**Background**

Packaging houses need 300 mm silicon wafers ground thin from the back before they are diced and stacked. Our customers want a single-wafer thinning grinder that takes wafers from closed pods and returns them thin, clean and dry, with nobody handling them. It will run round the clock in a clean room at 22 °C, on a raised floor.

**Goals**

- Thin wafers to SEMI M1 (300 mm across, 0.775 mm thick) to 0.1 mm, with a thickness variation under 3 µm.
- Finish at least 8 wafers an hour.
- Run the grinding wheel's rim at 40 m/s or more.
- Let one person change a wheel from the side of the machine.
- Keep spray and wheel fragments inside, and keep the doors locked until everything has stopped.

**Constraints**

- Volume: 30 machines a year. Build cost: no more than US$400,000 each.
- The maker is a small machine-tool builder. It can't pay for dies, moulds or permanent patterns, and has only a few fitters for final assembly.
- Two pods stand side by side at the front, at least 505 mm apart and 900 mm above the floor (SEMI E15.1), on pins to SEMI E57 and with doors to SEMI E62.
- Wheels are the customers' 300 mm cup wheels: bore 230 mm, six M8 threads on a 264 mm circle.
- With its doors shut the machine fits in 2.0 m width, 3.8 m depth and 2.4 m height.
- Dry mass: no more than 5 t.
- The building supplies 380 V three-phase, air at 6 bar, pure water, cooling water and exhaust. The machine may draw 25 kW and 800 L/min of air.

## Design

**How much silicon, how fast**

Each wafer loses 0.775 − 0.1 = 0.675 mm. I plan 600 µm with a coarse wheel at 2 µm/s and 75 µm with a fine one at 0.25 µm/s, which is 300 s each. One after the other they take 600 s, or 6 wafers an hour, which misses the target. Side by side, with 30 s for moving and gauging, a wafer leaves every 330 s: about 11 an hour.

I take 300 N as the grinding force. A 300 mm wheel at 3000 rpm has a rim speed of π × 0.3 × 50 = 47 m/s.

**Three chucks on one table**

Two chucks would have to be cleaned and loaded under the wheels, with both wheels idle. A third chuck stands in front, free for cleaning, loading and unloading while the others grind.

They could sit in a row on a slide. But the chucks stand 468 mm apart, and for each of three to visit three stations the row would sweep 6 × 468 + 350 = 3158 mm. That is wider than the whole machine may be. A round table with the chucks at 270 mm radius turns 120° a step, always the same way, and a slip ring carries air, vacuum and current.

The outermost point of a wafer lies 270 + 150 = 420 mm from the table's axis. A crossed roller ring with its race at 840 mm diameter therefore has every grinding force on or inside the race. The index motor's own 240 mm face would leave that point 300 mm outside.

**A short loop of iron**

Any flexing between wheel and chuck shows in the wafer. The base is a ribbed iron casting of 1400 × 1880 mm on four damped mounts. A box-section bridge with walls of 25 to 35 mm stands on it, held by eight M20 screws and two dowels, and carries both heads.

The base could be lengthened to carry robot, ports and cabinet too, but it would need about half as much iron again. I save that iron, though its cost isn't worked out. A welded frame of 50.8 × 3 mm square tube carries these instead, and clears the base by 24 mm at each side, so knocks on the covers don't reach the wheels. The price is that the robot and the grinding unit can shift against each other. The aligner finds each wafer's offset before it goes on.

**Spindles that float on air**

Ball bearings would cost less air, but their running error prints on the wafer, and slurry ends their life. Both wheel spindles run in bronze sleeves with 20 µm air films on 100 mm journals, and the chucks on 15 µm films. Air leaving round the noses also keeps slurry out.

The bearings need an estimated 450 L/min. If the supply fails, 2 s of run-down uses 15 L of free air, and the 12 L receiver drops by only 1.25 bar. That takes mains to brake with. If power and air fail together, the wheels coast and the receiver loses 0.6 bar a second, so the inverters must be made to brake on the wheels' own energy.

Each wheel motor gives 24 N·m, which at 3000 rpm is 7.5 kW. Cooling water at 2 L/min takes away 1.25 kW with a 9 K rise.

**A feed that never changes sides**

Each head runs on two size 35 rails, with a 25 × 5 ball screw and 120 mm of stroke. I estimate its weight at 2150 N. Two air cylinders lift 880 N each, so 390 N rests on the screw. Grinding pushes back with 300 N at most. At least 90 N stays on one flank, so backlash has no say as long as the friction of guides and cylinders is below that. It is to be measured; less cylinder pressure would leave more weight on the screw. With the cylinders empty the motor can still lift the head: 2.39 N·m gives about 2700 N.

**Holding a wafer that bends like paper**

A 0.1 mm wafer needs support over its face. The chuck has a porous alumina plate of 296 mm in a dense frame, so the wafer's outer 2 mm closes the vacuum. At 80 kPa it is held with 5.5 kN.

A robot with a fork could also load the chucks, but it would have to pull the thinned wafer off a wet chuck by a few spots, and would carry slurry into the clean bay. So the robot stays in front and turns wafers over. Two swinging arms with 270 mm porous pads serve the chuck. The pads float by 6 mm and level themselves. On its way out the wafer is lowered onto a turning brush in a basin, then rinsed and spun dry.

**Water in, nothing out**

Stainless walls, roof and lids enclose the grinding stations. Dividers on the table close them off from the loading station, where the rim stands 40 mm above the chuck. Each wheel has a side hatch of 362 × 155 mm, through which the 302 mm wheel passes. A tray below holds about 46 L, over two minutes of the full 20 L/min, and its leak sensor shuts the water valves.

**Making thirty a year**

- Base, bridge, saddles and table: grey iron GJL-300, cast round foam patterns that burn away, so no permanent pattern has to be bought or stored. They are stress-relieved before machining.
- Shafts of wheels and chucks, platens and wheel mounts: 420 stainless, turned, hardened and ground.
- Sleeves: CuSn12 bronze, bonded with 0.05 mm play so that the honed bore keeps its size.
- Arms and robot links: milled 6061 aluminium. The robot's column is cast A356.
- Covers: 1.9 mm steel, laser-cut and folded. The chamber is 304 sheet, made in the same way.
- Frame: sawn tube. Cover holes are drilled after welding, from templates, so weld distortion doesn't move them.

Coarse and fine heads are the same apart from the wheel.

**What we buy**

Motors, drives, ring bearing, rails, ball screws, air slides, gauges, wheels, unions, slip ring, filter unit, pump, valves and switchgear.

**Order of assembly**

1. Set the base on its mounts; fit index drive, ring bearing, chamber, table and chucks.
2. Fit the chamber roof, bridge, exhaust, heads and gauges, then hood and lids.
3. Add chuck cleaner, basin, aligner, spinner, arms and drip tray.
4. Lower the frame over the unit; fit bulkhead, electrics and robot.
5. Fit fascia, doors, load ports and roof; connect hoses and cables.
6. Grind the chucks in place with the machine's own wheels.

**Check against the brief**

- Thinning to 0.1 mm: to be tested. So is the way back to the pod, where the robot's fork holds the limp, dry wafer at three spots only. How far it sags there and in the pod must first be worked out.
- Variation under 3 µm: to be tested, and the main risk. I estimate that 200 N off centre tips a chuck by 2.5 µm at the wafer's edge, so the fine wheel must finish well below that force.
- 8 wafers an hour: to be tested; about 11 planned.
- Rim speed: met, 47 m/s against 40.
- Wheel change from the side: met. The wheel weighs 2 kg and its screws are reached through the hatch.
- Spray and fragments: to be tested. Nothing yet proves that 1.9 mm walls stop a broken segment.
- Locked doors: not met in a power cut. Seven guard locks hold all twelve doors until standstill, but only by magnets, which let go without current while the wheels still coast on air. Before the machine is released for building, they must become locks that a spring shuts and current opens, with a key release for service with the mains off and the wheels at rest. To be tested on each machine, also with the mains switched off at full speed. Still to be worked out are a bolt lock that fits the 23 mm between frame and door sheet where the magnets sit, what its bolt catches on each of the twelve doors, and how its key is reached with the doors shut. The model still has the magnet-held locks and no key release.
- Pods: height met, 900 mm. Pins and doors are drawn to E57 and E62, and are to be tried with pods. The distance is 505 mm by design, with no margin, and each port's screws leave 0.5 mm of play, so the ports must be drawn at least 1 mm further apart, and the distance is to be measured when they are set.
- Customers' wheels: met, on a 229.96 mm pilot with six M8 screws on a 264 mm circle.
- Size: met, about 1.79 × 3.44 × 2.11 m of the 2.0 × 3.8 × 2.4 m allowed, with console, pod stages and light tower.
- Mass: estimated at 4.2 t; to be weighed.
- Power: estimated at 22 kW connected; to be tested.
- Air: estimated at 700 L/min; to be tested, since flow rises steeply with film thickness.
- Build cost: not costed. Parts and fitters' hours must be added up before release. Foam patterns, the short base, the tube frame and identical heads serve it.
- Clean room, raised floor, running round the clock: not shown. Particles are to be measured, the lives of ring bearing, feed screws and slip ring worked out, and customers asked what their floors bear under the mounts.

design.py (build123d, millimetres) builds the pieces and their assembly, and ends with product, the parts list, where each made piece names the folder of its shop programs. Its other words: bodies: what moves as one, the first standing still; joins: how the copies of a body hold; joints: a tree, each at 0 in the pose drawn; stops: copies that meet at the end of a range; loops: pins that close a linkage; couples: gears, screws, belts and cables; springs: their two ends; cables: drawn only; order: each copy with the way it comes from, and how far; show: about six seconds of the product at work; yearly: how many are made in a year; spec: the ratings, loads, sizes and flows of such a product; drives: what moves each axis; tools: tool points with their payload. Part 1 of 8:

FILE: design.py
"""300 mm single-wafer thinning grinder: two load ports, a robot, three chucks on an index table, two wheel spindles, a spin cleaner.

In order: sizes, features, bought units, pieces by module, the fitting list (in the order of assembly), assembly, product.
A piece's origin is the datum of its module, which the heading of that module names.
"""
import math
from collections import defaultdict
from contextlib import contextmanager
from typing import NamedTuple

from build123d import *


# ================================================================ main sizes
# Cabinet. y = 0 is the front of the frame.
HALF_W, DEPTH, SKIRT_Z, ROOF_Z = 800, 2880, 70, 1800
SILL_Z, LINTEL_Z = 745, 1545  # seams under and over the windowed doors
FRONT_BAY, POST_BAY, GRIND_BAY, SERVICE_BAY, REAR_BAY = (1, 1025), (1025, 1077), (1077, 2208), (2208, 2535), (2535, DEPTH + 1)
ROOF_SEAMS = (0, FRONT_BAY[1], 1546, SERVICE_BAY[1])
SHEET, BEND = 1.9, 1.9  # cover sheet and its inside bend radius
GAP, PANEL_DEEP, DOOR_DEEP, LIP, ROW = 2, 25, 22, 25, 12  # folds, and from a panel's edge to its screws
TUBE, TUBE_WALL, TUBE_R = 50.8, 3, 4.5  # frame
WELD_PLAY = 3  # what slots allow, each way, for the scatter of the welded frame
FASCIA_DEEP, FASCIA_X, FASCIA_R, HEADER_X = 57.15, 795, 25, 489
CONSOLE_X, CONSOLE_Z, CONSOLE_W, CONSOLE_H, CONSOLE_DEEP, CONSOLE_R = -757, 1265, 450, 840, 138, 30
EXHAUST_Y, EXHAUST_D, EXHAUST_TOP, EXHAUST_HOLE = 2410, 110, 1882, 132
# Wafer and load ports (SEMI M1, E15.1, E57, E62, E63).
WAFER_D, WAFER_T = 300, 0.775
PORT_PITCH, PORT_W, PORT_T, LOAD_Z = 505, 470, 31.75, 900
# Grinding unit
BED_Z, WORK_Z, TABLE_Y = 640, 920, 1600  # top of the base, top of all chucks, axis of the index table
CHUCK_R, CHUCK_ANGLES = 270, (-90, 30, 150)  # loading, coarse and fine station
WHEEL_D, WHEEL_OFFSET = 300, 148  # the middle of the wheel's rim crosses the wafer's centre
FEED_STROKE, FEED_DRAWN, SEGMENT_H = 120, 40, 6  # the feed goes on below the chuck by as much as the wheel's segments wear
# Handling
ARM_R, UNLOAD_SWING, LOAD_SWING, ARM_PARK = 540, 88, 85, 49
OVERTRAVEL, PAD_OVERTRAVEL = 2, 3  # the stone comes to rest so far short of the end of its cylinder; an arm goes on so far after its floating pad has landed
ROBOT_Y, LINK, HAND_REACH, ROBOT_STROKE, ROBOT_DRAWN = 400, 220, 330, 300, 50

# ================================================================ features
ADD, CUT = Mode.ADD, Mode.SUBTRACT
X, Y, Z = Vector(1, 0, 0), Vector(0, 1, 0), Vector(0, 0, 1)
SIDES = (1, -1)
FLIP = Rot(180, 0, 0)
PITCH = {3: 0.5, 4: 0.7, 5: 0.8, 6: 1, 8: 1.25, 10: 1.5, 12: 1.75, 16: 2, 20: 2.5}
CLEAR = {3: 3.4, 4: 4.5, 5: 5.5, 6: 6.6, 8: 9, 10: 11, 12: 13.5, 16: 17.5, 20: 22}
HEAD = {3: 5.5, 4: 7, 5: 8.5, 6: 10, 8: 13, 10: 16, 12: 18, 16: 24, 20: 30}
KEY = {3: 2.5, 4: 3, 5: 4, 6: 5, 8: 6, 10: 8, 12: 10, 16: 14, 20: 17}


class Bevel(float):
    """A chamfer, in the place of a corner's radius."""


LEAD_IN, EDGE = Bevel(1), Bevel(0.5)


def datum(origin, x_dir, z_dir):
    return Location(Plane(origin, x_dir=x_dir, z_dir=z_dir))


def spot(at, point=(0, 0, 0)):
    return (at * Pos(Vector(point))).position


def heading(at, way):
    return spot(at, way) - at.position


def polar(r, angle):
    return r * math.cos(math.radians(angle)), r * math.sin(math.radians(angle))


def on_circle(d, count, z, start=0):
    return [(*polar(d / 2, start + 360 * k / count), z) for k in range(count)]


def grid(xs, ys, zs):
    return [(x, y, z) for x in xs for y in ys for z in zs]


def pair(half, middle=0):
    return middle - half, middle + half


def rect(w, h, r=0, at=((0, 0),)):
    with BuildSketch() as sketch:
        with Locations(*at):
            RectangleRounded(w, h, r) if r else Rectangle(w, h)
    return sketch.sketch


def disc(d, at=((0, 0),), bore=0):
    with BuildSketch() as sketch:
        with Locations(*at):
            Circle(d / 2)
            if bore:
                Circle(bore / 2, mode=CUT)
    return sketch.sketch


def slots(length, w, at=((0, 0),), angle=0):
    with BuildSketch() as sketch:
        with Locations(*at):
            SlotOverall(length, w, rotation=angle)
    return sketch.sketch


def outline(corners):
    """A polygon of corners (u, v), (u, v, radius) or (u, v, Bevel)."""
    with BuildSketch() as sketch:
        Polygon(*[c[:2] for c in corners], align=None)
        for c in corners:
            if len(c) > 2 and c[2]:
                (chamfer if isinstance(c[2], Bevel) else fillet)(sketch.vertices().sort_by_distance((c[0], c[1], 0))[0], c[2])
    return sketch.sketch


def folded(corners, t=SHEET, r=BEND):
    """The section of a bent sheet. The corners (u, v) or (u, v, inside radius) run along one face; the metal lies to their left."""
    points = [Vector(*c[:2]) for c in corners]
    lefts = [Z.cross((b - a).normalized()) for a, b in zip(points, points[1:])]
    near, far = [], []
    for c, p, before, after in zip(corners, points, lefts[:1] + lefts, lefts + lefts[-1:]):
        q, turn, inside = p + (before + after) * (t / (1 + before.dot(after))), before.cross(after).Z, c[2] if len(c) > 2 else r
        radii = (0, 0) if abs(turn) < 1e-6 else (inside + t, inside) if turn > 0 else (inside, inside + t)
        near.append((p.X, p.Y, radii[0]))
        far.append((q.X, q.Y, radii[1]))
    return outline(near + far[::-1])


def along_x(sketch, x0, x1, mode=ADD):
    """Extrudes a sketch in (y, z)."""
    extrude(Plane.YZ.offset(x0) * sketch, x1 - x0, dir=X, mode=mode)


def along_y(sketch, y0, y1, mode=ADD):
    """Extrudes a sketch in (x, z)."""
    extrude(Plane.XZ.offset(-y0) * sketch, y1 - y0, dir=Y, mode=mode)


def along_z(sketch, z0, z1, mode=ADD):
    """Extrudes a sketch in (x, y)."""
    extrude(Plane.XY.offset(z0) * sketch, z1 - z0, dir=Z, mode=mode)


def block(xs, ys, zs, mode=ADD):
    with Locations((sum(xs) / 2, sum(ys) / 2, sum(zs) / 2)):
        Box(abs(xs[1] - xs[0]), abs(ys[1] - ys[0]), abs(zs[1] - zs[0]), mode=mode)


def turned(corners, mode=ADD):
    """Revolves a section of corners (r, z) about z."""
    revolve(Plane.XZ * outline(corners), Axis.Z, mode=mode)


def drill(spots, way, d, start, end, pointed=False):
    with Locations(*[Plane(Vector(p) + way * end, z_dir=way).location for p in spots]):
        Cylinder(d / 2, end - start, align=(Align.CENTER, Align.CENTER, Align.MAX), mode=CUT)
        if pointed:
            Cone(d / 2, 0, 0.3 * d, align=(Align.CENTER, Align.CENTER, Align.MIN), mode=CUT)


def thread(d, a, b, male=False, pitch=None):
    return {"male": male, "d": d, "pitch": pitch or PITCH[d], "from": [round(v, 3) for v in a], "to": [round(v, 3) for v in b]}


class Screws(NamedTuple):
    """A pattern of cap screws: the heads bear at spots, the shanks point along way and pass through grip before their thread."""
    d: int
    length: int
    grip: float
    spots: list
    way: Vector = -Z

    def moved(self, at):
        return self._replace(spots=[spot(at, p) for p in self.spots], way=heading(at, self.way))

    def clear(self, sink=0):
        drill(self.spots, self.way, CLEAR[self.d], 0, self.grip)
        if sink:
            drill(self.spots, self.way, HEAD[self.d] + (1 if self.d < 8 else 2), -sink, 0)

    def tap(self, through=0):
        drill(self.spots, self.way, self.d, self.grip, self.grip + through if through else self.length + 3 * PITCH[self.d])

    def threads(self):
        return [thread(self.d, Vector(p) + self.way * self.grip, Vector(p) + self.way * (self.length + 2 * PITCH[self.d])) for p in self.spots]


def stock_length(least):
    return next(n for n in (6, 8, 10, 12, 16, 20, 25, 30, 35, 40, 45, 50, 55, 60, 65, 70, 80, 90, 100) if n >= least)


# ================================================================ bought units, at their catalogue sizes
def make_screw(d, length):
    with BuildPart() as screw:
        turned([(0, -length), (0.38 * d, -length), (d / 2, 0.12 * d - length), (d / 2, 0), (HEAD[d] / 2, 0), (HEAD[d] / 2, 0.9 * d), (HEAD[d] / 2 - 0.1 * d, d), (0, d)])
        with BuildSketch(Plane.XY.offset(d)):
            RegularPolygon(KEY[d] / 2, 6, major_radius=False)
        extrude(amount=-0.55 * d, mode=CUT)
    return screw.part


def make_set_screw(d, length):
    with BuildPart() as screw:
        turned([(0, -length), (0.3 * d, -length), (d / 2, 0.2 * d - length), (d / 2, 0), (0, 0)])
        with BuildSketch():
            RegularPolygon(d / 4, 6, major_radius=False)
        extrude(amount=-d / 2, mode=CUT)
    return screw.part


def make_nut(d, flats, high):
    with BuildPart() as nut:
        with BuildSketch():
            RegularPolygon(flats / 2, 6, major_radius=False)
            Circle(d / 2, mode=CUT)
        extrude(amount=high)
    return nut.part


def make_ring(d, bore, z0, z1):
    with BuildPart() as ring:
        along_z(disc(d, bore=bore), z0, z1)
    return ring.part


class ORing(NamedTuple):
    """Squeezed by a quarter. A face seal's place lies on the face that has the groove, with z out of that face."""
    name: str
    bore: float
    cord: float

    @property
    def deep(self):
        return 0.75 * self.cord

    def groove(self, at):
        middle, wide = self.bore + self.cord, 1.5 * self.cord
        extrude(at * (disc(middle + wide, bore=middle - wide) if self.bore > 10 else disc(middle + self.cord)), -self.deep, mode=CUT)

    def groove_round(self, bore, z):
        """On a piece that goes into that bore."""
        along_z(disc(bore + 2, bore=bore - 2 * self.deep), *pair(0.7 * self.cord, z), CUT)


LARGE_RING, SMALL_RING, HAND_RING = ORing("O-ring 48x2", 48, 2), ORing("O-ring 8x1.5", 8, 1.5), ORing("O-ring 4x1", 4, 1)
JACKET_RING, TABLE_RING = ORing("O-ring 165x3", 165, 3), ORing("O-ring 215x3", 215, 3)


def make_o_ring(o):
    with BuildPart() as ring:
        Torus((o.bore + o.cord) / 2, o.cord / 2)
    return ring.part


SOCKET = 10  # how far a tube goes into a push-in socket


class Fitting(NamedTuple):
    """A push-in fitting: it seats on z = 0 with its thread below. An elbow's tube leaves along +y, so far from the axis as reach says."""
    name: str
    d: float
    pitch: float
    long: float
    tube: float
    bore: float
    flats: float
    body: float
    high: float
    reach: float = 0

    @property
    def mouth(self):
        return datum((0, self.reach, self.high), X, Y) if self.reach else Pos(0, 0, self.high)

    @property
    def deep(self):
        return self.long + 2 + math.ceil(1.5 * self.pitch)

    def port(self, at, spot_face=False):
        drill([at.position], heading(at, -Z), self.d, 0, self.deep)
        if spot_face:
            drill([at.position], heading(at, Z), math.ceil(1.2 * self.flats), 0, 5)

    def thread(self, at):
        return thread(self.d, at.position, spot(at, (0, 0, -self.long - 2)), pitch=self.pitch)


G_EIGHTH, G_THREE_EIGHTHS = (9.73, 0.907), (16.66, 1.337)  # ISO 228
ELBOW_4, ELBOW_8 = Fitting("Elbow 4", 5, 0.8, 4, 4, 2.5, 8, 10.5, 12, 18.5), Fitting("Elbow 8", *G_EIGHTH, 6, 8, 5.6, 13, 15, 15, 23.5)
FITTING_6, FITTING_8 = Fitting("Fitting 6", *G_EIGHTH, 6, 6, 4.5, 13, 11.8, 19), Fitting("Fitting 8", *G_EIGHTH, 6, 8, 6, 14, 13.8, 21)
FITTING_12, SWIVEL_4 = Fitting("Fitting 12", *G_THREE_EIGHTHS, 8, 12, 9, 20, 19.8, 26), Fitting("Swivel fitting", 5, 0.8, 10, 4, 2.5, 12, 11.5, 24)
NOZZLE, CABLE_GLAND = Fitting("Nozzle", 8, 1.25, 12, 6, 1.2, 12, 11.5, 12, 20), Fitting("Cable gland", 20, 1.5, 12, 13, 13.5, 24, 22, 22, 38)
EXHAUST_UNION = Fitting("Exhaust union", 22, 1.5, 26, 16, 13, 27, 25, 30)


def make_fitting(f):
    mouth, inward = f.mouth.position, heading(f.mouth, -Z)
    with BuildPart() as fitting:
        turned([(0, -f.long), (f.d / 2, -f.long, EDGE), (f.d / 2, 0), (0.48 * f.flats, 0), (0.48 * f.flats, f.high - 3), (0, f.high - 3)])
        with BuildSketch():
            RegularPolygon(f.flats / 2, 6, major_radius=False)
        extrude(amount=5)
        if f.reach:
            along_y(disc(f.body, [(0, f.high)]), -f.body / 2 - 1, f.reach - 3)
        extrude(f.mouth * disc(f.tube + 3), -3)  # release collar
        drill([mouth], inward, f.tube + 0.1, 0, SOCKET)
        drill([mouth], inward, 0.75 * f.tube, 0, f.reach + f.tube / 2)
        along_z(disc(f.bore), -f.long, f.high, CUT)
    return fitting.part


BARB_HIGH = 8


def make_hose_barb():
    with BuildPart() as barb:
        turned([(0.75, -3), (1.5, -3), (1.5, 5), (1.75, 5), (1.1, BARB_HIGH), (0.75, BARB_HIGH)])
        with BuildSketch():
            RegularPolygon(2.25, 6, major_radius=False)
            Circle(1, mode=CUT)
        extrude(amount=2.5)
    return barb.part


def socket(at, tube):
    """A push-in socket that is built into a bought unit; at is its mouth."""
    drill([at.position], heading(at, -Z), tube + 0.1, 0, SOCKET)


# Inductive sensor M12 x 1: its lock nut bears on z = 0, its face looks to +z.
SENSOR_D, SENSOR_PROUD, SENSOR_THREAD, SENSOR_LEAD = 12, 16, 26, Pos(0, 0, -44) * FLIP


def make_limit_sensor():
    with BuildPart() as sensor:
        turned([(0, -44), (5, -44), (5, -SENSOR_THREAD), (6, -SENSOR_THREAD), (6, 11), (5.25, 11), (5.25, SENSOR_PROUD, EDGE), (0, SENSOR_PROUD)])
        with BuildSketch():
            RegularPolygon(8.5, 6, major_radius=False)
        extrude(amount=4)
    return sensor.part


class Servo(NamedTuple):
    """The flange lies on z = 0 and the shaft points to +z."""
    name: str
    square: float
    circle: float
    screw: int
    spigot: float
    flange: float
    shaft: float
    reach: float
    long: float

    def screws(self):
        return Screws(self.screw, stock_length(self.flange + 1.5 * self.screw), self.flange, on_circle(self.circle, 4 if self.square > 40 else 2, -self.flange, 45), Z)

    @property
    def plug(self):
        """One cable carries power, brake and encoder."""
        return datum((0, 0.65 * self.square, 0.45 * self.square - self.long), X, Y)


BRUSH_MOTOR = Servo("Brush motor", 40, 46, 4, 30, 8, 8, 25, 130)
SPIN_MOTOR = Servo("Spinner motor", 60, 70, 5, 50, 7.5, 14, 30, 100)
LIFT_MOTOR = Servo("Robot lift motor", 60, 70, 5, 50, 7.5, 14, 30, 136)
FEED_MOTOR = Servo("Feed motor", 80, 90, 6, 70, 8, 19, 35, 150)


def make_servo_case(m):
    cover = 0.3 * m.square
    with BuildPart() as case:
        block(pair(m.square / 2), pair(m.square / 2), (cover - m.long, 0))
        chamfer(case.edges().filter_by(Axis.Z), 0.06 * m.square)
        along_z(disc(m.square - 4), -m.long, cover - m.long)  # encoder cover
        drill(m.screws().spots, -Z, 2 * m.screw + 1, 0, m.long)
        along_z(disc(m.spigot - 0.04), 0, 2.5)
        m.screws().clear()
        extrude(m.plug * rect(cover, 0.8 * cover), -cover)
        along_z(disc(m.shaft + 0.1), -0.6 * m.long, 2.5, CUT)
    return case.part


def make_servo_shaft(m):
    with BuildPart() as shaft:
        along_z(disc(m.shaft), 0.1 - 0.6 * m.long, m.reach)
        chamfer(shaft.edges().group_by(Axis.Z)[-1], 0.5)
        if m is BRUSH_MOTOR:
            block((m.shaft / 2 - 0.5, m.shaft), pair(m.shaft), (8, m.reach), CUT)  # flat
    return shaft.part


class Rotary(NamedTuple):
    """A hollow direct drive or geared actuator: the base lies on z = 0, the load on the face at z = high."""
    name: str
    d: float
    high: float
    bore: float
    face: float
    face_circle: float
    base_circle: float
    count: int
    screw: int

    def base_screws(self, grip):
        return Screws(self.screw, stock_length(grip + self.screw), grip, on_circle(self.base_circle, self.count, -grip, 180 / self.count), Z)

    def face_screws(self, grip):
        return Screws(self.screw, stock_length(grip + self.screw), grip, on_circle(self.face_circle, self.count, self.high + grip, 180 / self.count))

    @property
    def plug(self):
        return datum((0, self.d / 2 + 3, self.high / 4), X, Y)


INDEX_MOTOR = Rotary("Index motor", 300, 200, 104, 240, 200, 270, 6, 10)
SHOULDER_MOTOR = Rotary("Shoulder motor", 150, 100, 35, 110, 90, 130, 4, 6)
ALIGNER_MOTOR = Rotary("Aligner motor", 110, 85, 20, 80, 65, 95, 4, 5)
SWING_ACTUATOR = ALIGNER_MOTOR._replace(name="Swing actuator")
JOINT_ACTUATOR = Rotary("Joint actuator", 60, 50, 15, 46, 34, 48, 4, 4)


def deepest(screws):
    """The tapped holes of a unit, two diameters deep."""
    return screws._replace(length=2 * screws.d - PITCH[screws.d])


def rotary_race(m, play):
    r, z = m.face / 2 + play, 0.7 * m.high
    return [(r, z + 3), (r + 3, z), (r, z - 3)]


def make_rotary_case(m):
    with BuildPart() as case:
        turned([(m.bore / 2, 0), (m.d / 2, 0), (m.d / 2, m.high - 6), (m.d / 2 - 3, m.high - 3), (m.face / 2 + 0.05, m.high - 3), *rotary_race(m, 0.05), (m.face / 2 + 0.05, m.high / 2), (m.bore / 2, m.high / 2)])
        extrude(m.plug * rect(0.2 * m.d, 0.2 * m.high), -8)
        deepest(m.base_screws(0)).tap()
    return case.part


def make_rotary_output(m):
    with BuildPart() as output:
        turned([(m.bore / 2, m.high), (m.face / 2, m.high), *rotary_race(m, 0), (m.face / 2, m.high / 2 + 0.05), (m.bore / 2, m.high / 2 + 0.05)])
        deepest(m.face_screws(0)).tap()
    return output.part


class Slide(NamedTuple):
    """An air cylinder with its own ball guide. It lies on z = 0 and strokes along x between its end caps."""
    name: str
    stroke: float
    table: float
    wide: float
    high: float
    cap: float
    screw: int
    newtons: float

    @property
    def long(self):
        return self.stroke + self.table + 2 * self.cap

    def base_screws(self):
        return Screws(self.screw, stock_length(self.high / 2 + 1.5 * self.screw), self.high / 2, grid(pair((self.long - self.cap) / 2), [0], [self.high / 2]))

    def ports(self, flank=-1):
        """Both flanks have them; the pair that isn't used comes plugged."""
        return [datum(((self.long - self.cap) / 2, flank * self.wide / 2, z * self.high), X, flank * Y) for z in (0.2, 0.6)]

    def lead(self, flank=-1):
        """Where the cable of its position sensors or its scale leaves."""
        return datum(((self.cap - self.long) / 2, flank * self.wide / 2, 0.4 * self.high), X, flank * Y)

    def table_at(self, out):
        return Pos(out - self.stroke / 2, 0, 0)

    def table_screws(self, grip, out=None):
        screws = Screws(self.screw, stock_length(grip + self.screw), grip, grid(pair(20), pair(self.wide / 2 - 7), [self.high + grip]))
        return screws if out is None else screws.moved(self.table_at(out))

    def guide(self, play):
        w, h = self.wide, self.high
        return outline([(-0.14 * w - play, h / 2), (0.14 * w + play, h / 2), (0.2 * w + play, 0.75 * h + play), (-0.2 * w - play, 0.75 * h + play)])


SLIDE_40 = Slide("Air slide 40", 40, 60, 50, 30, 20, 4, 200)
SLIDE_50 = Slide("Air slide 50", 50, 100, 80, 45, 25, 6, 245)
SLIDE_70 = Slide("Air slide 70", 70, 100, 80, 45, 25, 5, 245)
SLIDE_125 = Slide("Air slide 125", 125, 100, 80, 45, 25, 5, 245)
SLIDE_425 = Slide("Air slide 425", 425, 100, 50, 45, 30, 5, 245)  # takes the stowed mapper 21 below the lowest wafer


def make_slide_body(s):
    with BuildPart() as body:
        block(pair(s.long / 2), pair(s.wide / 2), (0, s.high / 2))
        along_x(s.guide(0), *pair(s.long / 2))
        along_z(rect(s.cap, s.wide, at=[(x, 0) for x in pair((s.long - s.cap) / 2)]), 0, 0.8 * s.high)
        s.base_screws().clear(s.high)
        for at in s.ports(1) + s.ports(-1):
            socket(at, 4)
    return body.part


def make_slide_table(s):
    with BuildPart() as table:
        block(pair(s.table / 2), pair(s.wide / 2), (s.high / 2 + 0.5, s.high))
        along_x(s.guide(0.05), *pair(s.table), CUT)
        deepest(s.table_screws(0)).tap()
    return table.part


# Vane actuator: its face lies on z = 0, the shaft with its flat points to +z.
VANE_SCREWS = Screws(4, 10, 4, grid(pair(20), [0], [-4]), Z)
VANE_SHAFT, VANE_FLAT, VANE_HUB, VANE_SOCKET, VANE_SET_Z = 5, 2, 13, 13, 10
VANE_PORTS = [datum((-16, 0, z), Y, -X) for z in (-14, -22)]


def make_vane_case():
    with BuildPart() as case:
        along_z(disc(30), -28, 0)
        along_z(slots(50, 14), -4, 0)
        VANE_SCREWS.clear()
        along_z(disc(VANE_SHAFT + 0.1), -24, 0, CUT)
        for at in VANE_PORTS:
            extrude(at * disc(7), -3)
            socket(at, 3)
    return case.part


def make_vane_shaft():
    with BuildPart() as shaft:
        along_z(disc(VANE_SHAFT - 0.02), -23.9, 13)
        block(pair(3), (VANE_FLAT, 3), (4, 13), CUT)
    return shaft.part


class Rail(NamedTuple):
    """A profile rail along x on z = 0, and its carriage."""
    name: str
    long: float
    wide: float
    high: float
    pitch: float
    screw: int
    sink: float
    top: float
    gap: float
    block_wide: float
    block_long: float
    steel_long: float
    holes: float

    def screws(self):
        count = int((self.long - 16) // self.pitch) + 1
        grip = self.high - self.sink
        return Screws(self.screw, stock_length(grip + 1.5 * self.screw), grip, [((k - (count - 1) / 2) * self.pitch, 0, grip) for k in range(count)])

    def block_screws(self, grip):
        return Screws(self.screw, stock_length(grip + self.screw), grip, grid(pair(self.holes / 2), pair(self.holes / 2), [self.top + grip]))

    def section(self, play):
        w, waist, h = self.wide / 2 + play, 0.36 * self.wide + play, self.high
        half = [(w, 0), (w, 0.45 * h), (waist, 0.58 * h), (waist, 0.68 * h), (w, 0.8 * h), (w, h + play)]
        return outline(half + [(-u, v) for u, v in half[::-1]])


FEED_RAIL = Rail("Feed guide", 440, 34, 29, 80, 8, 12, 55, 7.5, 70, 112, 80, 50)
LIFT_RAIL = Rail("Robot guide", 500, 15, 15, 60, 4, 5.3, 28, 4.3, 34, 61.4, 39.4, 26)


def make_rail(g):
    with BuildPart() as rail:
        along_x(g.section(0), *pair(g.long / 2))
        g.screws().clear(g.sink)
    return rail.part


def make_carriage(g):
    with BuildPart() as carriage:
        block(pair(g.steel_long / 2), pair(g.block_wide / 2), (g.gap, g.top))
        block(pair(g.block_long / 2), pair(g.block_wide / 2 - 0.5), (g.gap, g.top - 1.5))  # end caps with wipers
        along_x(disc(0.2 * g.wide, [(0, (g.high + g.top) / 2)]), 0, g.block_long / 2 + 0.3 * g.wide)  # grease nipple
        along_x(g.section(0.05), *pair(g.block_long), CUT)
        deepest(g.block_screws(0)).tap()
    return carriage.part


class BallScrew(NamedTuple):
    """A ball screw with its fixed-end bearing unit: the shoulder lies on z = 0, the thread above, journal and drive end below."""
    name: str
    d: float
    lead: float
    long: float
    journal: float
    end: float
    end_long: float
    nut_d: float
    nut_long: float
    nut_flange: float
    nut_circle: float
    nut_screw: int
    pilot: float
    seat: float
    flange: float
    square: float
    circle: float
    screw: int
    inner: float
    lock: float

    def nut_screws(self):
        return Screws(self.nut_screw, 20, 10, on_circle(self.nut_circle, 4, -10, 45), Z)

    def support_screws(self):
        return Screws(self.screw, stock_length(self.flange + 2 * self.screw), self.flange, on_circle(self.circle, 4, -self.seat - self.flange, 45), Z)


FEED_SCREW = BallScrew("Feed", 25, 5, 240, 20, 17, 27, 40, 51, 62, 51, 6, 57, 32, 22, 68, 70, 6, 56, 11)
LIFT_SCREW = BallScrew("Robot", 16, 5, 356, 12, 10, 16, 28, 50, 48, 38, 5, 36, 19, 10, 44, 44, 4, 31, 8)


def make_ball_screw(b):
    with BuildPart() as screw:
        along_z(disc(b.d), 0, b.long)
        along_z(disc(b.journal), -b.inner - b.lock, 0)
        along_z(disc(b.end), -b.inner - b.lock - b.end_long, 0)
    return screw.part


def make_ball_nut(b):
    with BuildPart() as nut:
        along_z(disc(b.nut_flange, bore=b.d + 0.1), -10, 0)
        along_z(disc(b.nut_d - 0.04, bore=b.d + 0.1), 0, b.nut_long - 10)
        along_x(disc(6, [(0, -5)]), b.nut_flange / 2 - 2, b.nut_flange / 2 + 8)  # grease nipple
        b.nut_screws().clear()
    return nut.part


def support_race(b, play):
    r, z = 0.75 * b.journal + play, -b.inner / 2
    return [(r, -b.inner), (r, z - 4), (r + 4, z), (r, z + 4), (r, 0)]


def make_support_housing(b):
    with BuildPart() as housing:
        along_z(rect(b.square, b.square, 6), -b.seat - b.flange, -b.seat)
        along_z(disc(b.pilot - 0.04), -b.seat, -2)
        turned([(0, 0), (0, -b.inner), *support_race(b, 0.05)], CUT)
        b.support_screws().clear()
    return housing.part


def make_support_inner(b):
    with BuildPart() as inner:
        turned([(b.journal / 2, 0), (b.journal / 2, -b.inner), *support_race(b, 0)])
    return inner.part


def clamp_screws(d, long):
    """Where the axes of a coupling's two clamp screws, which lie along x, cross the plane x = 0."""
    return grid([0], [round(d / 3)], (7, long - 7))


def make_coupling(d, long, bore_a, bore_b):
    hub = 0.37 * long
    with BuildPart() as coupling:
        turned([(bore_a / 2, 0), (d / 2, 0), (d / 2, hub), (0.42 * d, hub), (0.42 * d, long - hub), (d / 2, long - hub), (d / 2, long), (bore_b / 2, long),
                (bore_b / 2, long - hub), (0.36 * d, long - hub), (0.36 * d, hub), (bore_a / 2, hub)])
        drill(clamp_screws(d, long), X, 0.18 * d, 0.2 * d, d)  # down to the heads of its screws
    return coupling.part


# Rotary union: its flange lies on z = 0, the body above, the stem M16 x 1.5 below.
UNION_SCREWS = Screws(5, 16, 8, on_circle(58, 2, 8))
UNION_PORT, UNION_THREAD = datum((0, 30, 50), X, Y), (16, 1.5)


def make_union_body():
    with BuildPart() as body:
        along_z(slots(72, 46), 0, 8)
        along_z(disc(44), 8, 62)
        extrude(UNION_PORT * disc(14), -15)
        turned([(0, 0), (11.05, 0), (11.05, 40), (5, 40), (5, 56), (0, 56)], CUT)
        drill([UNION_PORT.position], -Y, 6, 0, 30)
        socket(UNION_PORT, 8)
        UNION_SCREWS.clear()
    return body.part


def make_union_stem():
    with BuildPart() as stem:
        turned([(5, -16), (8, -16), (8, -2), (11, -2), (11, 39.95), (5, 39.95)])
    return stem.part


STOP_D, STOP_HOLE, STOP_LONG, STOP_PROUD = 10, 9.99, 30, 14  # the pins at the ends of the guides

# Friction hinge along x: the leaves lie on z = 0, the fixed one at -y; it opens a quarter turn, to the rib on the fixed leaf.
HINGE_LONG, HINGE_LEAF, HINGE_Z = 340, 13, 5


def make_hinge_fixed_leaf():
    with BuildPart() as leaf:
        block(pair(HINGE_LONG / 2), (-HINGE_LEAF, -0.02), (0, 1.5))
        for a, b in ((-HINGE_LONG / 2, -60), (60, HINGE_LONG / 2)):
            along_x(disc(6, [(0, HINGE_Z)]), a, b)
            block((a, b), (-2.5, -0.5), (1, HINGE_Z))
        along_x(disc(3, [(0, HINGE_Z)]), -60, 60)
        block(pair(50), (-6, -3.4), (1, HINGE_Z - 1))
    return leaf.part


def make_hinge_moving_leaf():
    with BuildPart() as leaf:
        block(pair(HINGE_LONG / 2), (0.02, HINGE_LEAF), (0, 1.5))
        along_x(disc(6, [(0, HINGE_Z)]), -59.9, 59.9)
        block(pair(59.9), (0.5, 2.5), (1, HINGE_Z))
        block(pair(50), pair(1), (HINGE_Z, HINGE_Z + 5))
        along_x(disc(3.06, [(0, HINGE_Z)]), -60, 60, CUT)
    return leaf.part


def make_wafer():
    with BuildPart() as wafer:
        along_z(disc(WAFER_D), 0, WAFER_T)
        along_z(outline([(0, 1 - WAFER_D / 2), (-2, -1 - WAFER_D / 2), (2, -1 - WAFER_D / 2)]), 0, WAFER_T, CUT)  # notch
    return wafer.part


# ================================================================ grinding unit. Datum: the index axis on the top of the base
BED = Pos(0, TABLE_Y, BED_Z)
WORK = WORK_Z - BED_Z
FRAME_IN = HALF_W - PANEL_DEEP - TUBE
BASE_X, BASE_Y, BASE_LOW, BASE_TOP, BASE_WALL = 700, (-1000, 880), -530, 30, 22
MOUNT_H, FOOT_TOP, MOUNT_X, MOUNT_YS = 53, 130 - BED_Z, 620, (-760, 710)  # the base stands on its mounts alone, clear of the frame all round
WELL_D, WELL_FLOOR, WELL_PAD, SEAT_T = 790, -405, 370, 25
RIB, RIB_X, RIB_YS, TUNNEL_X, TUNNEL_Z = 18, 290, (-560, 0, 560), 540, -250
CROSSWAY_YS = (-760, -200, 200, 710)
RING_BORE, RING_RACE, RING_D, RING_H, RING_STEP = 780, 840, 920, 50, 5
TABLE_D, TABLE_LOW, TABLE_TOP = 960, RING_H + RING_STEP, 135
RING_SCREWS = Screws(12, 55, 36, on_circle(888, 12, 36 - RING_STEP))
TABLE_SCREWS = Screws(12, 80, 62, on_circle(808, 12, TABLE_LOW + 62, 15))
HUB_D, HUB_BORE, SEAT_PILOT, PILOT = 152, 96, 150, 5  # ring bearing, motor seat, motor, hub and table are centred by pilots of this depth
WELL_DRAIN = (-200, 280, WELL_FLOOR - 5)
SLIP_FACE, SLIP_BOX, SLIP_TOP, SLIP_SET_Z = WELL_FLOOR - PILOT, 80, -40, -60  # slip ring: its flange, the square box under it, the top of its rotor, the screw that drives this
SLIP_SCREWS = Screws(6, 20, 8, on_circle(124, 2, SLIP_FACE - 8), Z)
HUB_SCREWS = Screws(8, 80, 64, on_circle(126, 6, TABLE_LOW + PILOT + 64))
TABLE_EYES = Screws(16, 27, 0, on_circle(250, 3, TABLE_TOP, 90))  # for lifting
INDEX_AT = Pos(0, 0, WELL_FLOOR + SEAT_T)
CHUCKS_AT = [Rot(0, 0, a) * Pos(CHUCK_R, 0, TABLE_TOP) for a in CHUCK_ANGLES]
HEAD_X, STATION_Y = polar(CHUCK_R, CHUCK_ANGLES[1])
HEAD_Y = STATION_Y + WHEEL_OFFSET
HEADS_AT = [Pos(s * HEAD_X, HEAD_Y, WORK + FEED_DRAWN) for s in SIDES]
PIVOTS_AT = [Pos(s * ARM_R, -CHUCK_R, 0) for s in SIDES]


def under_arm(side, swing):
    """Where a transfer arm's pad stands when it has swung so far from the loading chuck."""
    u, v = polar(ARM_R, swing)
    return Pos(side * (ARM_R - u), -CHUCK_R - v, 0)


HOSE_WAY = 30
SPINNER_AT, ALIGNER_AT, WASHER_AT = under_arm(1, UNLOAD_SWING), under_arm(-1, LOAD_SWING), under_arm(1, ARM_PARK)


def seat_screws(motor):
    return Screws(8, 30, 16, on_circle(motor.d + 26, 3, 16, 0))


def base_screws():
    return [FACILITY_SCREWS.moved(FACILITY_AT), RING_SCREWS, BRIDGE_SCREWS, PAN_SCREWS, SPINNER_SCREWS.moved(SPINNER_AT), CUP_POST_SCREWS.moved(SPINNER_AT),
            seat_screws(INDEX_MOTOR).moved(Pos(0, 0, WELL_FLOOR)), *[GANTRY_SCREWS.moved(at) for at in GANTRY_AT], LOOP_COMB_SCREWS.moved(LOOP_COMB_AT), EARTH_SCREW, *DRIP_SCREWS,
            *[TRAY_SCREWS.moved(BED.inverse() * at) for at in TRAYS_AT], *[seat_screws(ALIGNER_MOTOR).moved(at) for at in (ALIGNER_AT, *PIVOTS_AT)]]


def hose_ways():
    """The holes through the top of the base that hoses and cables pass."""
    stations = (SPINNER_AT, SPINNER_WAYS), (WASHER_AT, BASIN_WAYS), (ALIGNER_AT, ALIGNER_WAYS)
    return [*[at.position for at in (ALIGNER_AT, *PIVOTS_AT)], *GANTRY_WAYS, *GAUGE_WAYS, *SWING_WAYS, *[spot(at, p) for at, ways in stations for p in ways]]


def base_rooms(deep):
    """The plan of the rooms between the ribs; well and long ribs stop short of the foot."""
    front, rear = BASE_Y
    with BuildSketch() as rooms:
        with Locations((0, (front + rear) / 2)):
            Rectangle(2 * (BASE_X - BASE_WALL), rear - front - 2 * BASE_WALL)
        with Locations(*[(0, y) for y in RIB_YS]):
            Rectangle(2 * BASE_X, RIB, mode=CUT)
        if deep:
            with Locations(*[(x, 0) for x in pair(RIB_X)]):
                Rectangle(RIB, -2 * front, mode=CUT)
            Circle(WELL_D / 2 + BASE_WALL, mode=CUT)
        fillet(rooms.vertices(), 12)
    return rooms.sketch


def base_casting():
    front, rear = BASE_Y
    with BuildPart() as base:
        along_z(rect(2 * BASE_X, rear - front, 34, [(0, (front + rear) / 2)]), BASE_LOW, 0)
        along_z(base_rooms(True), BASE_LOW, -BASE_TOP, CUT)
        fillet(base.edges().filter_by_position(Axis.Z, -BASE_TOP - 0.1, 0.1 - BASE_TOP), 8)
        along_z(base_rooms(False), BASE_LOW, WELL_FLOOR - 30, CUT)
        turned([(0, -60), (WELL_D / 2 + 10, -60), (RING_D / 2 + 5, -48), (RING_D / 2 + 30, -25), (0, -25)])  # under the ring bearing
        turned([(0, 0), (0, WELL_FLOOR), (WELL_PAD / 2, WELL_FLOOR), (WELL_PAD / 2, WELL_FLOOR - 5), (WELL_D / 2, WELL_FLOOR - 5, 10), (WELL_D / 2, 0)], CUT)
        along_z(disc(SEAT_PILOT - 12), BASE_LOW, WELL_FLOOR, CUT)
        along_x(rect(220, 220, 50, [(y, TUNNEL_Z) for y in CROSSWAY_YS]), *pair(BASE_X), CUT)  # sling holes, and tunnels for the lines
        along_y(rect(240, 220, 50, [(x, TUNNEL_Z) for x in (0, *pair(TUNNEL_X))]), front, rear, CUT)
        for x in pair(TUNNEL_X):  # eased for the folds of the cable trays
            along_x(outline([(rear - 4, TUNNEL_Z - 110), (rear, TUNNEL_Z - 114), (rear, TUNNEL_Z - 110)]), *pair(70, x), CUT)
        along_y(rect(120, 190, 25, [(0, BASE_LOW)]), RIB_YS[2] - RIB, rear, CUT)  # for the lines to the chucks
        for s in SIDES:
            along_z(rect(BASE_X - 550, 140, 15, [(s * (BASE_X + 550) / 2, y) for y in MOUNT_YS]), MOUNT_H - BED_Z, FOOT_TOP)
        drill([SPINNER_AT.position], -Z, 105, 0, BASE_TOP)
        drill([(*DRAIN, 0)], -Z, DRAIN_D + 10, 0, BASE_TOP)
    return base.part


def make_base():
    with BuildPart() as base:
        add(base_casting())
        along_z(disc(RING_D), -PILOT, 0, CUT)  # seats of the ring bearing and of the motor, bored in one setting
        along_z(disc(SEAT_PILOT), BASE_LOW, WELL_FLOOR, CUT)
        drill([WELL_DRAIN], -Z, 24, 0, 30)
        drill([(x, y, 0) for x, y, _ in hose_ways()], -Z, HOSE_WAY, 0, BASE_TOP + 10)
        drill(grid(pair(MOUNT_X), MOUNT_YS, [FOOT_TOP]), -Z, CLEAR[20], 0, 80)
        drill(DOWELS, -Z, DOWEL_D, 0, 28)
        for screws in (*base_screws(), PILLAR_STUDS):
            screws.tap()
    return base.part


def make_machine_mount():
    with BuildPart() as mount:
        turned([(0, -MOUNT_H), (76, -MOUNT_H), (76, -42), (80, -42), (80, -22), (48, 0), (10, 0), (10, 110), (0, 110)])
    return mount.part


def motor_seat(motor, middle):
    """middle: the section between the top face and the underside."""
    with BuildPart() as seat:
        turned([(motor.d / 2 + 25, 0, LEAD_IN), (motor.d / 2 + 25, SEAT_T, LEAD_IN), *middle])
        seat_screws(motor).clear(SEAT_T)
        motor.base_screws(15).moved(Pos(0, 0, SEAT_T)).clear(SEAT_T)
    return seat.part


def make_index_motor_seat():
    upper, lower, top = INDEX_MOTOR.bore / 2 - 0.02, SEAT_PILOT / 2 - 0.02, SEAT_T + PILOT
    with BuildPart() as seat:
        add(motor_seat(INDEX_MOTOR, [(upper, SEAT_T), (upper, top, LEAD_IN), (HUB_BORE / 2, top), (HUB_BORE / 2, -PILOT), (lower, -PILOT, LEAD_IN), (lower, 0)]))
        SLIP_SCREWS.moved(Pos(0, 0, -WELL_FLOOR)).tap()
    return seat.part


def slip_ring_core(play):
    """The part of the stator that the rotor turns on."""
    r, foot = 25 + play, WELL_FLOOR + SEAT_T + INDEX_MOTOR.high
    return [(r, foot + play), (r, foot + 10), (r + 4, foot + 14), (r, foot + 18), (r, SLIP_TOP - 30 + play), (0, SLIP_TOP - 30 + play)]


def slip_ring_sockets(part):
    for at, tube in SOCKETS[part]:
        socket(BED.inverse() * at, tube)


def make_slip_ring_stator():
    core = slip_ring_core(0)
    with BuildPart() as stator:
        turned([(0, SLIP_FACE - 8), (70, SLIP_FACE - 8), (70, SLIP_FACE), (46, SLIP_FACE), (46, core[0][1]), *core])
        along_z(rect(SLIP_BOX, SLIP_BOX, 6), BASE_LOW + 20, SLIP_FACE)
        SLIP_SCREWS.clear()
        slip_ring_sockets("Slip ring stator")
    return stator.part


def make_slip_ring_rotor():
    core, r = slip_ring_core(0.05), HUB_BORE / 2 - 0.05
    with BuildPart() as rotor:
        turned([(0, SLIP_TOP), (r, SLIP_TOP, Bevel(2)), (r, core[0][1]), *core])
        block(pair(20), (HUB_BORE / 2 - 2, HUB_BORE), pair(10, SLIP_SET_Z), CUT)  # flat
        slip_ring_sockets("Slip ring rotor")
    return rotor.part


def make_index_hub():
    foot, top, r, spigot = WELL_FLOOR + SEAT_T + INDEX_MOTOR.high, TABLE_LOW + PILOT, HUB_D / 2 - 0.07, INDEX_MOTOR.bore / 2 - 0.03
    with BuildPart() as hub:
        turned([(HUB_BORE / 2, foot - PILOT), (spigot, foot - PILOT, LEAD_IN), (spigot, foot), (INDEX_MOTOR.face / 2 - 5, foot, LEAD_IN), (INDEX_MOTOR.face / 2 - 5, foot + 15, LEAD_IN), (r, foot + 15, 6), (r, top, LEAD_IN), (HUB_BORE / 2, top)])
        drill([(0, 0, SLIP_SET_Z)], Y, 12, 30, HUB_D / 2)
        for angle in CHUCK_ANGLES:  # ways for the chucks' hoses and cables
            drill([(0, 0, TABLE_TOP + (WORK_UNION_AT * UNION_PORT).position.Z - 8)], Vector(*polar(1, angle)), 60, 30, HUB_D / 2)
        INDEX_MOTOR.face_screws(15).moved(INDEX_AT).clear()
        HUB_SCREWS.tap()
    return hub.part


def race(play):
    r, middle = RING_RACE / 2 + play, (RING_H + RING_STEP) / 2
    return [(r, middle - 10), (r + 10, middle), (r, middle + 10)]


def make_index_bearing_outer():
    with BuildPart() as ring:
        turned([(RING_D / 2 - 0.02, RING_H), (RING_D / 2 - 0.02, -PILOT, LEAD_IN), (RING_RACE / 2 + 0.1, -PILOT), *race(0.1), (RING_RACE / 2 + 0.1, RING_H)])
        RING_SCREWS.clear(RING_H)
    return ring.part


def make_index_bearing_inner():
    with BuildPart() as ring:
        turned([(RING_BORE / 2, TABLE_LOW), (RING_BORE / 2, RING_STEP), (RING_RACE / 2 - 0.1, RING_STEP), *race(-0.1), (RING_RACE / 2 - 0.1, TABLE_LOW)])
        TABLE_SCREWS.tap()
    return ring.part


def table_pocket():
    with BuildPart() as pocket:
        turned([(0, 0), (95, 0), (95, TABLE_TOP - 30, 12), (0, TABLE_TOP - 30)])
    return pocket.part


TABLE_POCKETS_AT = [Pos(*polar(CHUCK_R - 10, a + 60)) for a in CHUCK_ANGLES]


def make_index_table():
    r, pilot = TABLE_D / 2, RING_BORE / 2 - 0.05
    with BuildPart() as table:
        turned([(0, TABLE_LOW + PILOT), (HUB_D / 2, TABLE_LOW + PILOT), (HUB_D / 2, TABLE_LOW, LEAD_IN), (383, TABLE_LOW), (383, TABLE_LOW - PILOT), (pilot, TABLE_LOW - PILOT, LEAD_IN), (pilot, TABLE_LOW),
                (r - 9, TABLE_LOW), (r - 9, 25), (r, 25), (r, TABLE_TOP - 20), (r - 50, TABLE_TOP), (0, TABLE_TOP)])  # the skirt is the labyrinth
        with Locations(*TABLE_POCKETS_AT):
            add(table_pocket(), mode=CUT)
        drill([at.position for at in CHUCKS_AT], -Z, WORK_BORE, 0, TABLE_TOP)
        with Locations(*CHUCKS_AT):  # lead-in for the O-rings
            Cone(WORK_BORE / 2, WORK_BORE / 2 + 2, 2, align=(Align.CENTER, Align.CENTER, Align.MAX), mode=CUT)
        TABLE_SCREWS.clear(30)
        HUB_SCREWS.clear(30)
        for screws in (TABLE_EYES, *[WORK_SCREWS.moved(at) for at in CHUCKS_AT]):
            screws.tap()
    return table.part


DIVIDER_REACH, DIVIDER_TOP, COVER_TOP = 450, WORK + 28, TABLE_TOP + SHEET


def make_table_cover():
    """Bedded in sealant over the table's screws; it carries the dividers."""
    with BuildPart() as cover:
        along_z(disc(2 * DIVIDER_REACH - 36), TABLE_TOP, COVER_TOP)
        drill([at.position for at in CHUCKS_AT], Z, WORK_FLANGE + 2, 0, SHEET)
    return cover.part


def vee(reach):
    """The corners of a wall between the loading station and the two grinding stations."""
    return [polar(reach, CHUCK_ANGLES[0] - 60), (0, 0), polar(reach, CHUCK_ANGLES[0] + 60)]


def make_table_divider():
    """Three of them meet at the axis."""
    with BuildPart() as divider:
        block((1, DIVIDER_REACH), pair(SHEET / 2), (COVER_TOP, DIVIDER_TOP))
    return divider.part


# ---------------------------------------------------------------- work spindle. Datum: its axis on the top of the table
AIR, WORK_AIR = 0.02, 0.015  # air films of the wheel spindles and of the chucks
JET, JETS, FEEDER, VENT, SLEEVE_VENT = 0.6, 16, 4, 7, 3.5  # a jet, how many in a row, the drilling behind it, and the ways out for spent air
BOND, SLEEVE_LIP, RELIEF = 0.05, 4, (8, 2)  # the sleeves are bonded with this play, so that their honed bores keep their size; collar; the ring that gathers spent air
THRUST_ROW, JET_ROW, GALLERY = 6.5, 30, (4, 45)  # from the end of a sleeve
WORK_D, WORK_FLANGE, WORK_SLEEVE_D, WORK_JOURNAL, WORK_HALF, THRUST_LOW, SPIGOT_D, SHAFT_BORE = 220, 280, 180, 110, 75, -100, 40, 10
PLATEN_TOP, CHUCK_TOP, CHUCK_D, POROUS_D, POROUS_T = 110, WORK - TABLE_TOP, 350, 296, 10
CHUCK_STATOR_D, CHUCK_ROTOR_D, CHUCK_ROTOR_BORE, CHUCK_STACK_Z, CUP_LOW = 140, 90, 60, (-165, -115), -197
WORK_AIR_AT, WORK_LEAD_AT = Pos(-100, 0, -WORK_HALF) * FLIP, Pos(-50, 20, CHUCK_STACK_Z[0] - 10) * FLIP
WORK_BORE, WORK_RING_Z, WORK_JETS_D, CUP_PILOT, RIM_H = WORK_D + 0.4, -12, 152, 214, 4  # bore in the table and its seal; circle of the thrust jets; pilot of the motor cup, and height of such rims
WORK_SCREWS = Screws(12, 45, 22, on_circle(252, 3, 22, 60))  # three points, shimmed for tilt; drawn level and without shims
PLATEN_SCREWS = Screws(8, 35, 22, on_circle(76, 4, WORK_HALF + WORK_AIR + 22))
CHUCK_SCREWS = Screws(6, 30, 20, on_circle(330, 4, PLATEN_TOP + 20))
CUP_SCREWS = Screws(6, 55, 37, on_circle(201, 4, -WORK_HALF - 37, 45), Z)
WORK_UNION_AT = Pos(0, 0, CUP_LOW) * FLIP * Rot(0, 0, 90)
PLATEN_RINGS_AT = [Pos(0, 0, WORK_HALF + WORK_AIR) * FLIP, Pos(0, 0, PLATEN_TOP)]


def passage(start, end, d, side=-Y):
    """A slanted drilling between two points (r, z) on one side of a spindle."""
    a, b = (side * r + Z * z for r, z in (start, end))
    drill([a], (b - a).normalized(), d, -d, (b - a).length + d)


def sleeve_vents(journal, z):
    return on_circle(journal + RELIEF[0] + 2, 2, z)


def air_sleeve(d, journal, film, low, top, jets_d, thrust_faces):
    """Two galleries, joined by a groove. Each feeds a row of jets to the journal and, where there is one, to the thrust face beside it.
    Two drillings from end to end vent the corners between journal and thrust faces. With two thrust faces, a collar at the top stops it in its housing."""
    r, floor, bore, ends = (d - BOND) / 2, d / 2 - 5, journal / 2 + film, ((low, 1), (top, -1))
    relief, deep, start = journal / 2 + RELIEF[0], RELIEF[1], 180 / JETS
    rim = [(r, top - GALLERY[0]), (d / 2 + SLEEVE_LIP, top - GALLERY[0]), (d / 2 + SLEEVE_LIP, top, EDGE)] if thrust_faces == 2 else [(r, top, EDGE)]
    with BuildPart() as sleeve:
        turned([(bore, low + deep, EDGE), (relief, low + deep), (relief, low), (r, low, EDGE if thrust_faces == 2 else 0), *rim, (relief, top), (relief, top - deep), (bore, top - deep, EDGE)])
        along_y(slots(top - low - 2 * GALLERY[1] + 20, 10, [(0, (low + top) / 2)], 90), -d, -floor - 1, CUT)
        for end, s in ends:
            along_z(disc(d + 2, bore=2 * floor), *sorted(end + s * z for z in GALLERY), CUT)
            for way in on_circle(2, JETS, 0, start):
                drill([(0, 0, end + s * JET_ROW)], Vector(way), JET, 0, floor)
                drill([(0, 0, end + s * JET_ROW)], -Vector(way), FEEDER, -d / 2, -journal / 2 - 4, pointed=True)
        for end, s in ends[:thrust_faces]:
            drill(on_circle(jets_d, JETS, end, start), s * Z, JET, 0, THRUST_ROW)
            for way in on_circle(2, JETS, 0, start) if jets_d / 2 < floor else []:
                drill([(0, 0, end + s * THRUST_ROW)], -Vector(way), FEEDER, -d / 2, 2 - jets_d / 2, pointed=True)
        drill(sleeve_vents(journal, low), Z, SLEEVE_VENT, 0, top - low)
    return sleeve.part


def make_work_bearing_sleeve():
    return air_sleeve(WORK_SLEEVE_D, WORK_JOURNAL, WORK_AIR, *pair(WORK_HALF), WORK_JETS_D, 2)


def make_work_spindle_housing():
    r, bore, top, pilot = WORK_D / 2, WORK_SLEEVE_D / 2, WORK_HALF - GALLERY[0], CUP_PILOT / 2 - 0.02
    with BuildPart() as housing:
        turned([(bore, -WORK_HALF), (pilot, -WORK_HALF, EDGE), (pilot, RIM_H + 0.5 - WORK_HALF), (r, RIM_H + 0.5 - WORK_HALF, LEAD_IN), (r, 0), (WORK_FLANGE / 2, 0, LEAD_IN), (WORK_FLANGE / 2, WORK_SCREWS.grip, LEAD_IN),
                (r, WORK_SCREWS.grip, 3), (r, top, LEAD_IN), (bore, top, LEAD_IN)])
        TABLE_RING.groove_round(WORK_BORE, WORK_RING_Z)
        FITTING_6.port(WORK_AIR_AT)
        passage((-WORK_AIR_AT.position.X, 3 - WORK_HALF), (bore, 30 - WORK_HALF), FEEDER, -X)  # bearing air, to the lower gallery
        WORK_SCREWS.clear()
        CUP_SCREWS.tap()
    return housing.part


def make_work_spindle_shaft():
    top, tail, seat, spigot = WORK_HALF + WORK_AIR, CUP_LOW + 2, CHUCK_ROTOR_BORE / 2 + 0.02, SPIGOT_D / 2 - 0.02
    with BuildPart() as shaft:
        turned([(0, tail), (15, tail, LEAD_IN), (15, CHUCK_STACK_Z[0] - 5, 3), (seat, CHUCK_STACK_Z[0] - 5, LEAD_IN), (seat, CHUCK_STACK_Z[1]), (38, CHUCK_STACK_Z[1]), (38, THRUST_LOW, 3), (WORK_SLEEVE_D / 2, THRUST_LOW, LEAD_IN),
                (WORK_SLEEVE_D / 2, -top), (WORK_JOURNAL / 2, -top, 0.5), (WORK_JOURNAL / 2, top, EDGE), (spigot, top), (spigot, top + PILOT - 1, LEAD_IN), (0, top + PILOT - 1)])
        drill([(0, 0, tail)], Z, SHAFT_BORE, 0, top + PILOT - tail)  # vacuum, and water and air for release
        drill([(0, 0, tail)], Z, UNION_THREAD[0], 0, 20)
        drill(sleeve_vents(WORK_JOURNAL, THRUST_LOW), Z, 5, 0, -top - THRUST_LOW)  # spent air, into the motor cup
        PLATEN_SCREWS.tap()
    return shaft.part


def make_chuck_motor_stator():
    with BuildPart() as stator:
        along_z(disc(CHUCK_STATOR_D - 0.1, bore=CHUCK_ROTOR_D + 1), *CHUCK_STACK_Z)
        along_z(disc(CHUCK_STATOR_D - 10, bore=CHUCK_ROTOR_D + 5), CHUCK_STACK_Z[0] - 10, CHUCK_STACK_Z[1] + 10)  # end windings
    return stator.part

def make_motor_cup():
    r, flange, floor, seat = WORK_D / 2 - 0.2, -WORK_HALF - CUP_SCREWS.grip, CUP_LOW + 12, CHUCK_STATOR_D / 2
    with BuildPart() as cup:
        turned([(18, CUP_LOW), (80, CUP_LOW, LEAD_IN), (80, flange, 3), (r, flange, LEAD_IN), (r, RIM_H - WORK_HALF), (CUP_PILOT / 2, RIM_H - WORK_HALF, EDGE), (CUP_PILOT / 2, -WORK_HALF), (92, -WORK_HALF), (92, THRUST_LOW - 2), (seat, THRUST_LOW - 2, LEAD_IN),
                (seat, CHUCK_STACK_Z[0]), (seat - 3, CHUCK_STACK_Z[0]), (seat - 3, floor, 2), (18, floor)])
        drill([WORK_LEAD_AT.position], -Z, 14, 0, 30)  # motor cable; the bearing air leaves here, and cools the winding
        along_z(slots(40, 20, [(WORK_AIR_AT.position.X - 10, 0)]), flange, RIM_H - WORK_HALF, CUT)
        CUP_SCREWS.clear()
        UNION_SCREWS.moved(WORK_UNION_AT).tap(12)
    return cup.part


def make_chuck_platen():
    """The upper thrust plate; its lip throws the slurry clear of the bearing."""
    low, r = WORK_HALF + WORK_AIR, CHUCK_D / 2
    with BuildPart() as platen:
        turned([(SHAFT_BORE / 2, low + PILOT), (SPIGOT_D / 2, low + PILOT), (SPIGOT_D / 2, low, LEAD_IN), (WORK_D / 2, low), (WORK_D / 2 + 10, low + 12), (r - 5, low + 12, 2), (r - 5, low), (r, low),
                (r, PLATEN_TOP, EDGE), (SHAFT_BORE / 2, PLATEN_TOP)])
        for at in PLATEN_RINGS_AT:
            LARGE_RING.groove(at)
        PLATEN_SCREWS.clear(15)
        CHUCK_SCREWS.tap()
    return platen.part


def make_chuck_frame():
    floor, ledge = CHUCK_TOP - POROUS_T, PLATEN_TOP + CHUCK_SCREWS.grip
    with BuildPart() as frame:
        turned([(5, PLATEN_TOP), (CHUCK_D / 2, PLATEN_TOP, EDGE), (CHUCK_D / 2, ledge, LEAD_IN), (155, ledge, 2), (155, CHUCK_TOP), (POROUS_D / 2 + 0.1, CHUCK_TOP), (POROUS_D / 2 + 0.1, floor), (5, floor)])
        for d in (70, 140, 210, 276):  # vacuum grooves
            along_z(disc(d + 4, bore=d - 4), floor - 2, floor, CUT)
        for angle in (0, 90):
            along_z(slots(278, 4, angle=angle), floor - 2, floor, CUT)
        CHUCK_SCREWS.clear()
    return frame.part


def make_porous_plate():
    return make_ring(POROUS_D, 0, CHUCK_TOP - POROUS_T, CHUCK_TOP)


# ---------------------------------------------------------------- wheel spindle and feed. Datum: the spindle's axis at the wheel's face
SPINDLE_D, JOURNAL, SLEEVE_D, STATOR_D, ROTOR_D, ROTOR_BORE = 220, 100, 140, 170, 110, 70
WHEEL_TOP, NOSE_Z, COLLAR_Z, JOURNAL_TOP, STACK_Z, HOUSING_TOP, CAP_TOP = 32, 58, (100, 125), 345, (385, 485), 535, 555
SHELF_Z, SPINDLE_FLANGE, SPINDLE_CIRCLE, THRUST_JETS_D, THRUST_PILOT = (290, 370), 290, 196, 140, 212
JACKET_ZS, JACKET_W, AIR_INLET_Z = (418, 456), 26, 235
JACKET_RING_ZS, MOTOR_FLOOR = (395, 477), JOURNAL_TOP + 4
WINDING_Z = STACK_Z[0] - 32, STACK_Z[1] + 32
THRUST_CAP_LOW, GALLERY_RING = COLLAR_Z[0] - 30, (16, 5)  # the ring that shuts the thrust cap's gallery: width, thickness
SPINDLE_PORTS_AT = [datum((0, 1 - SPINDLE_D / 2, z), X, -Y) for z in (AIR_INLET_Z, *JACKET_ZS)]  # air, cooling water in and out
THRUST_RING_AT, THRUST_PLUG_AT = Pos(0, -SPINDLE_CIRCLE / 2, COLLAR_Z[1] + AIR), datum((0, -SPINDLE_D / 2, THRUST_CAP_LOW + 10), X, -Y)
MOUNT_RING_AT, SPINDLE_UNION_AT, SPINDLE_GLAND_AT = Pos(0, 0, NOSE_Z), Pos(0, 0, CAP_TOP) * Rot(0, 0, 90), Pos(0, -66, CAP_TOP)
WHEEL_SCREWS = Screws(8, 25, 14, on_circle(264, 6, WHEEL_TOP + 14))
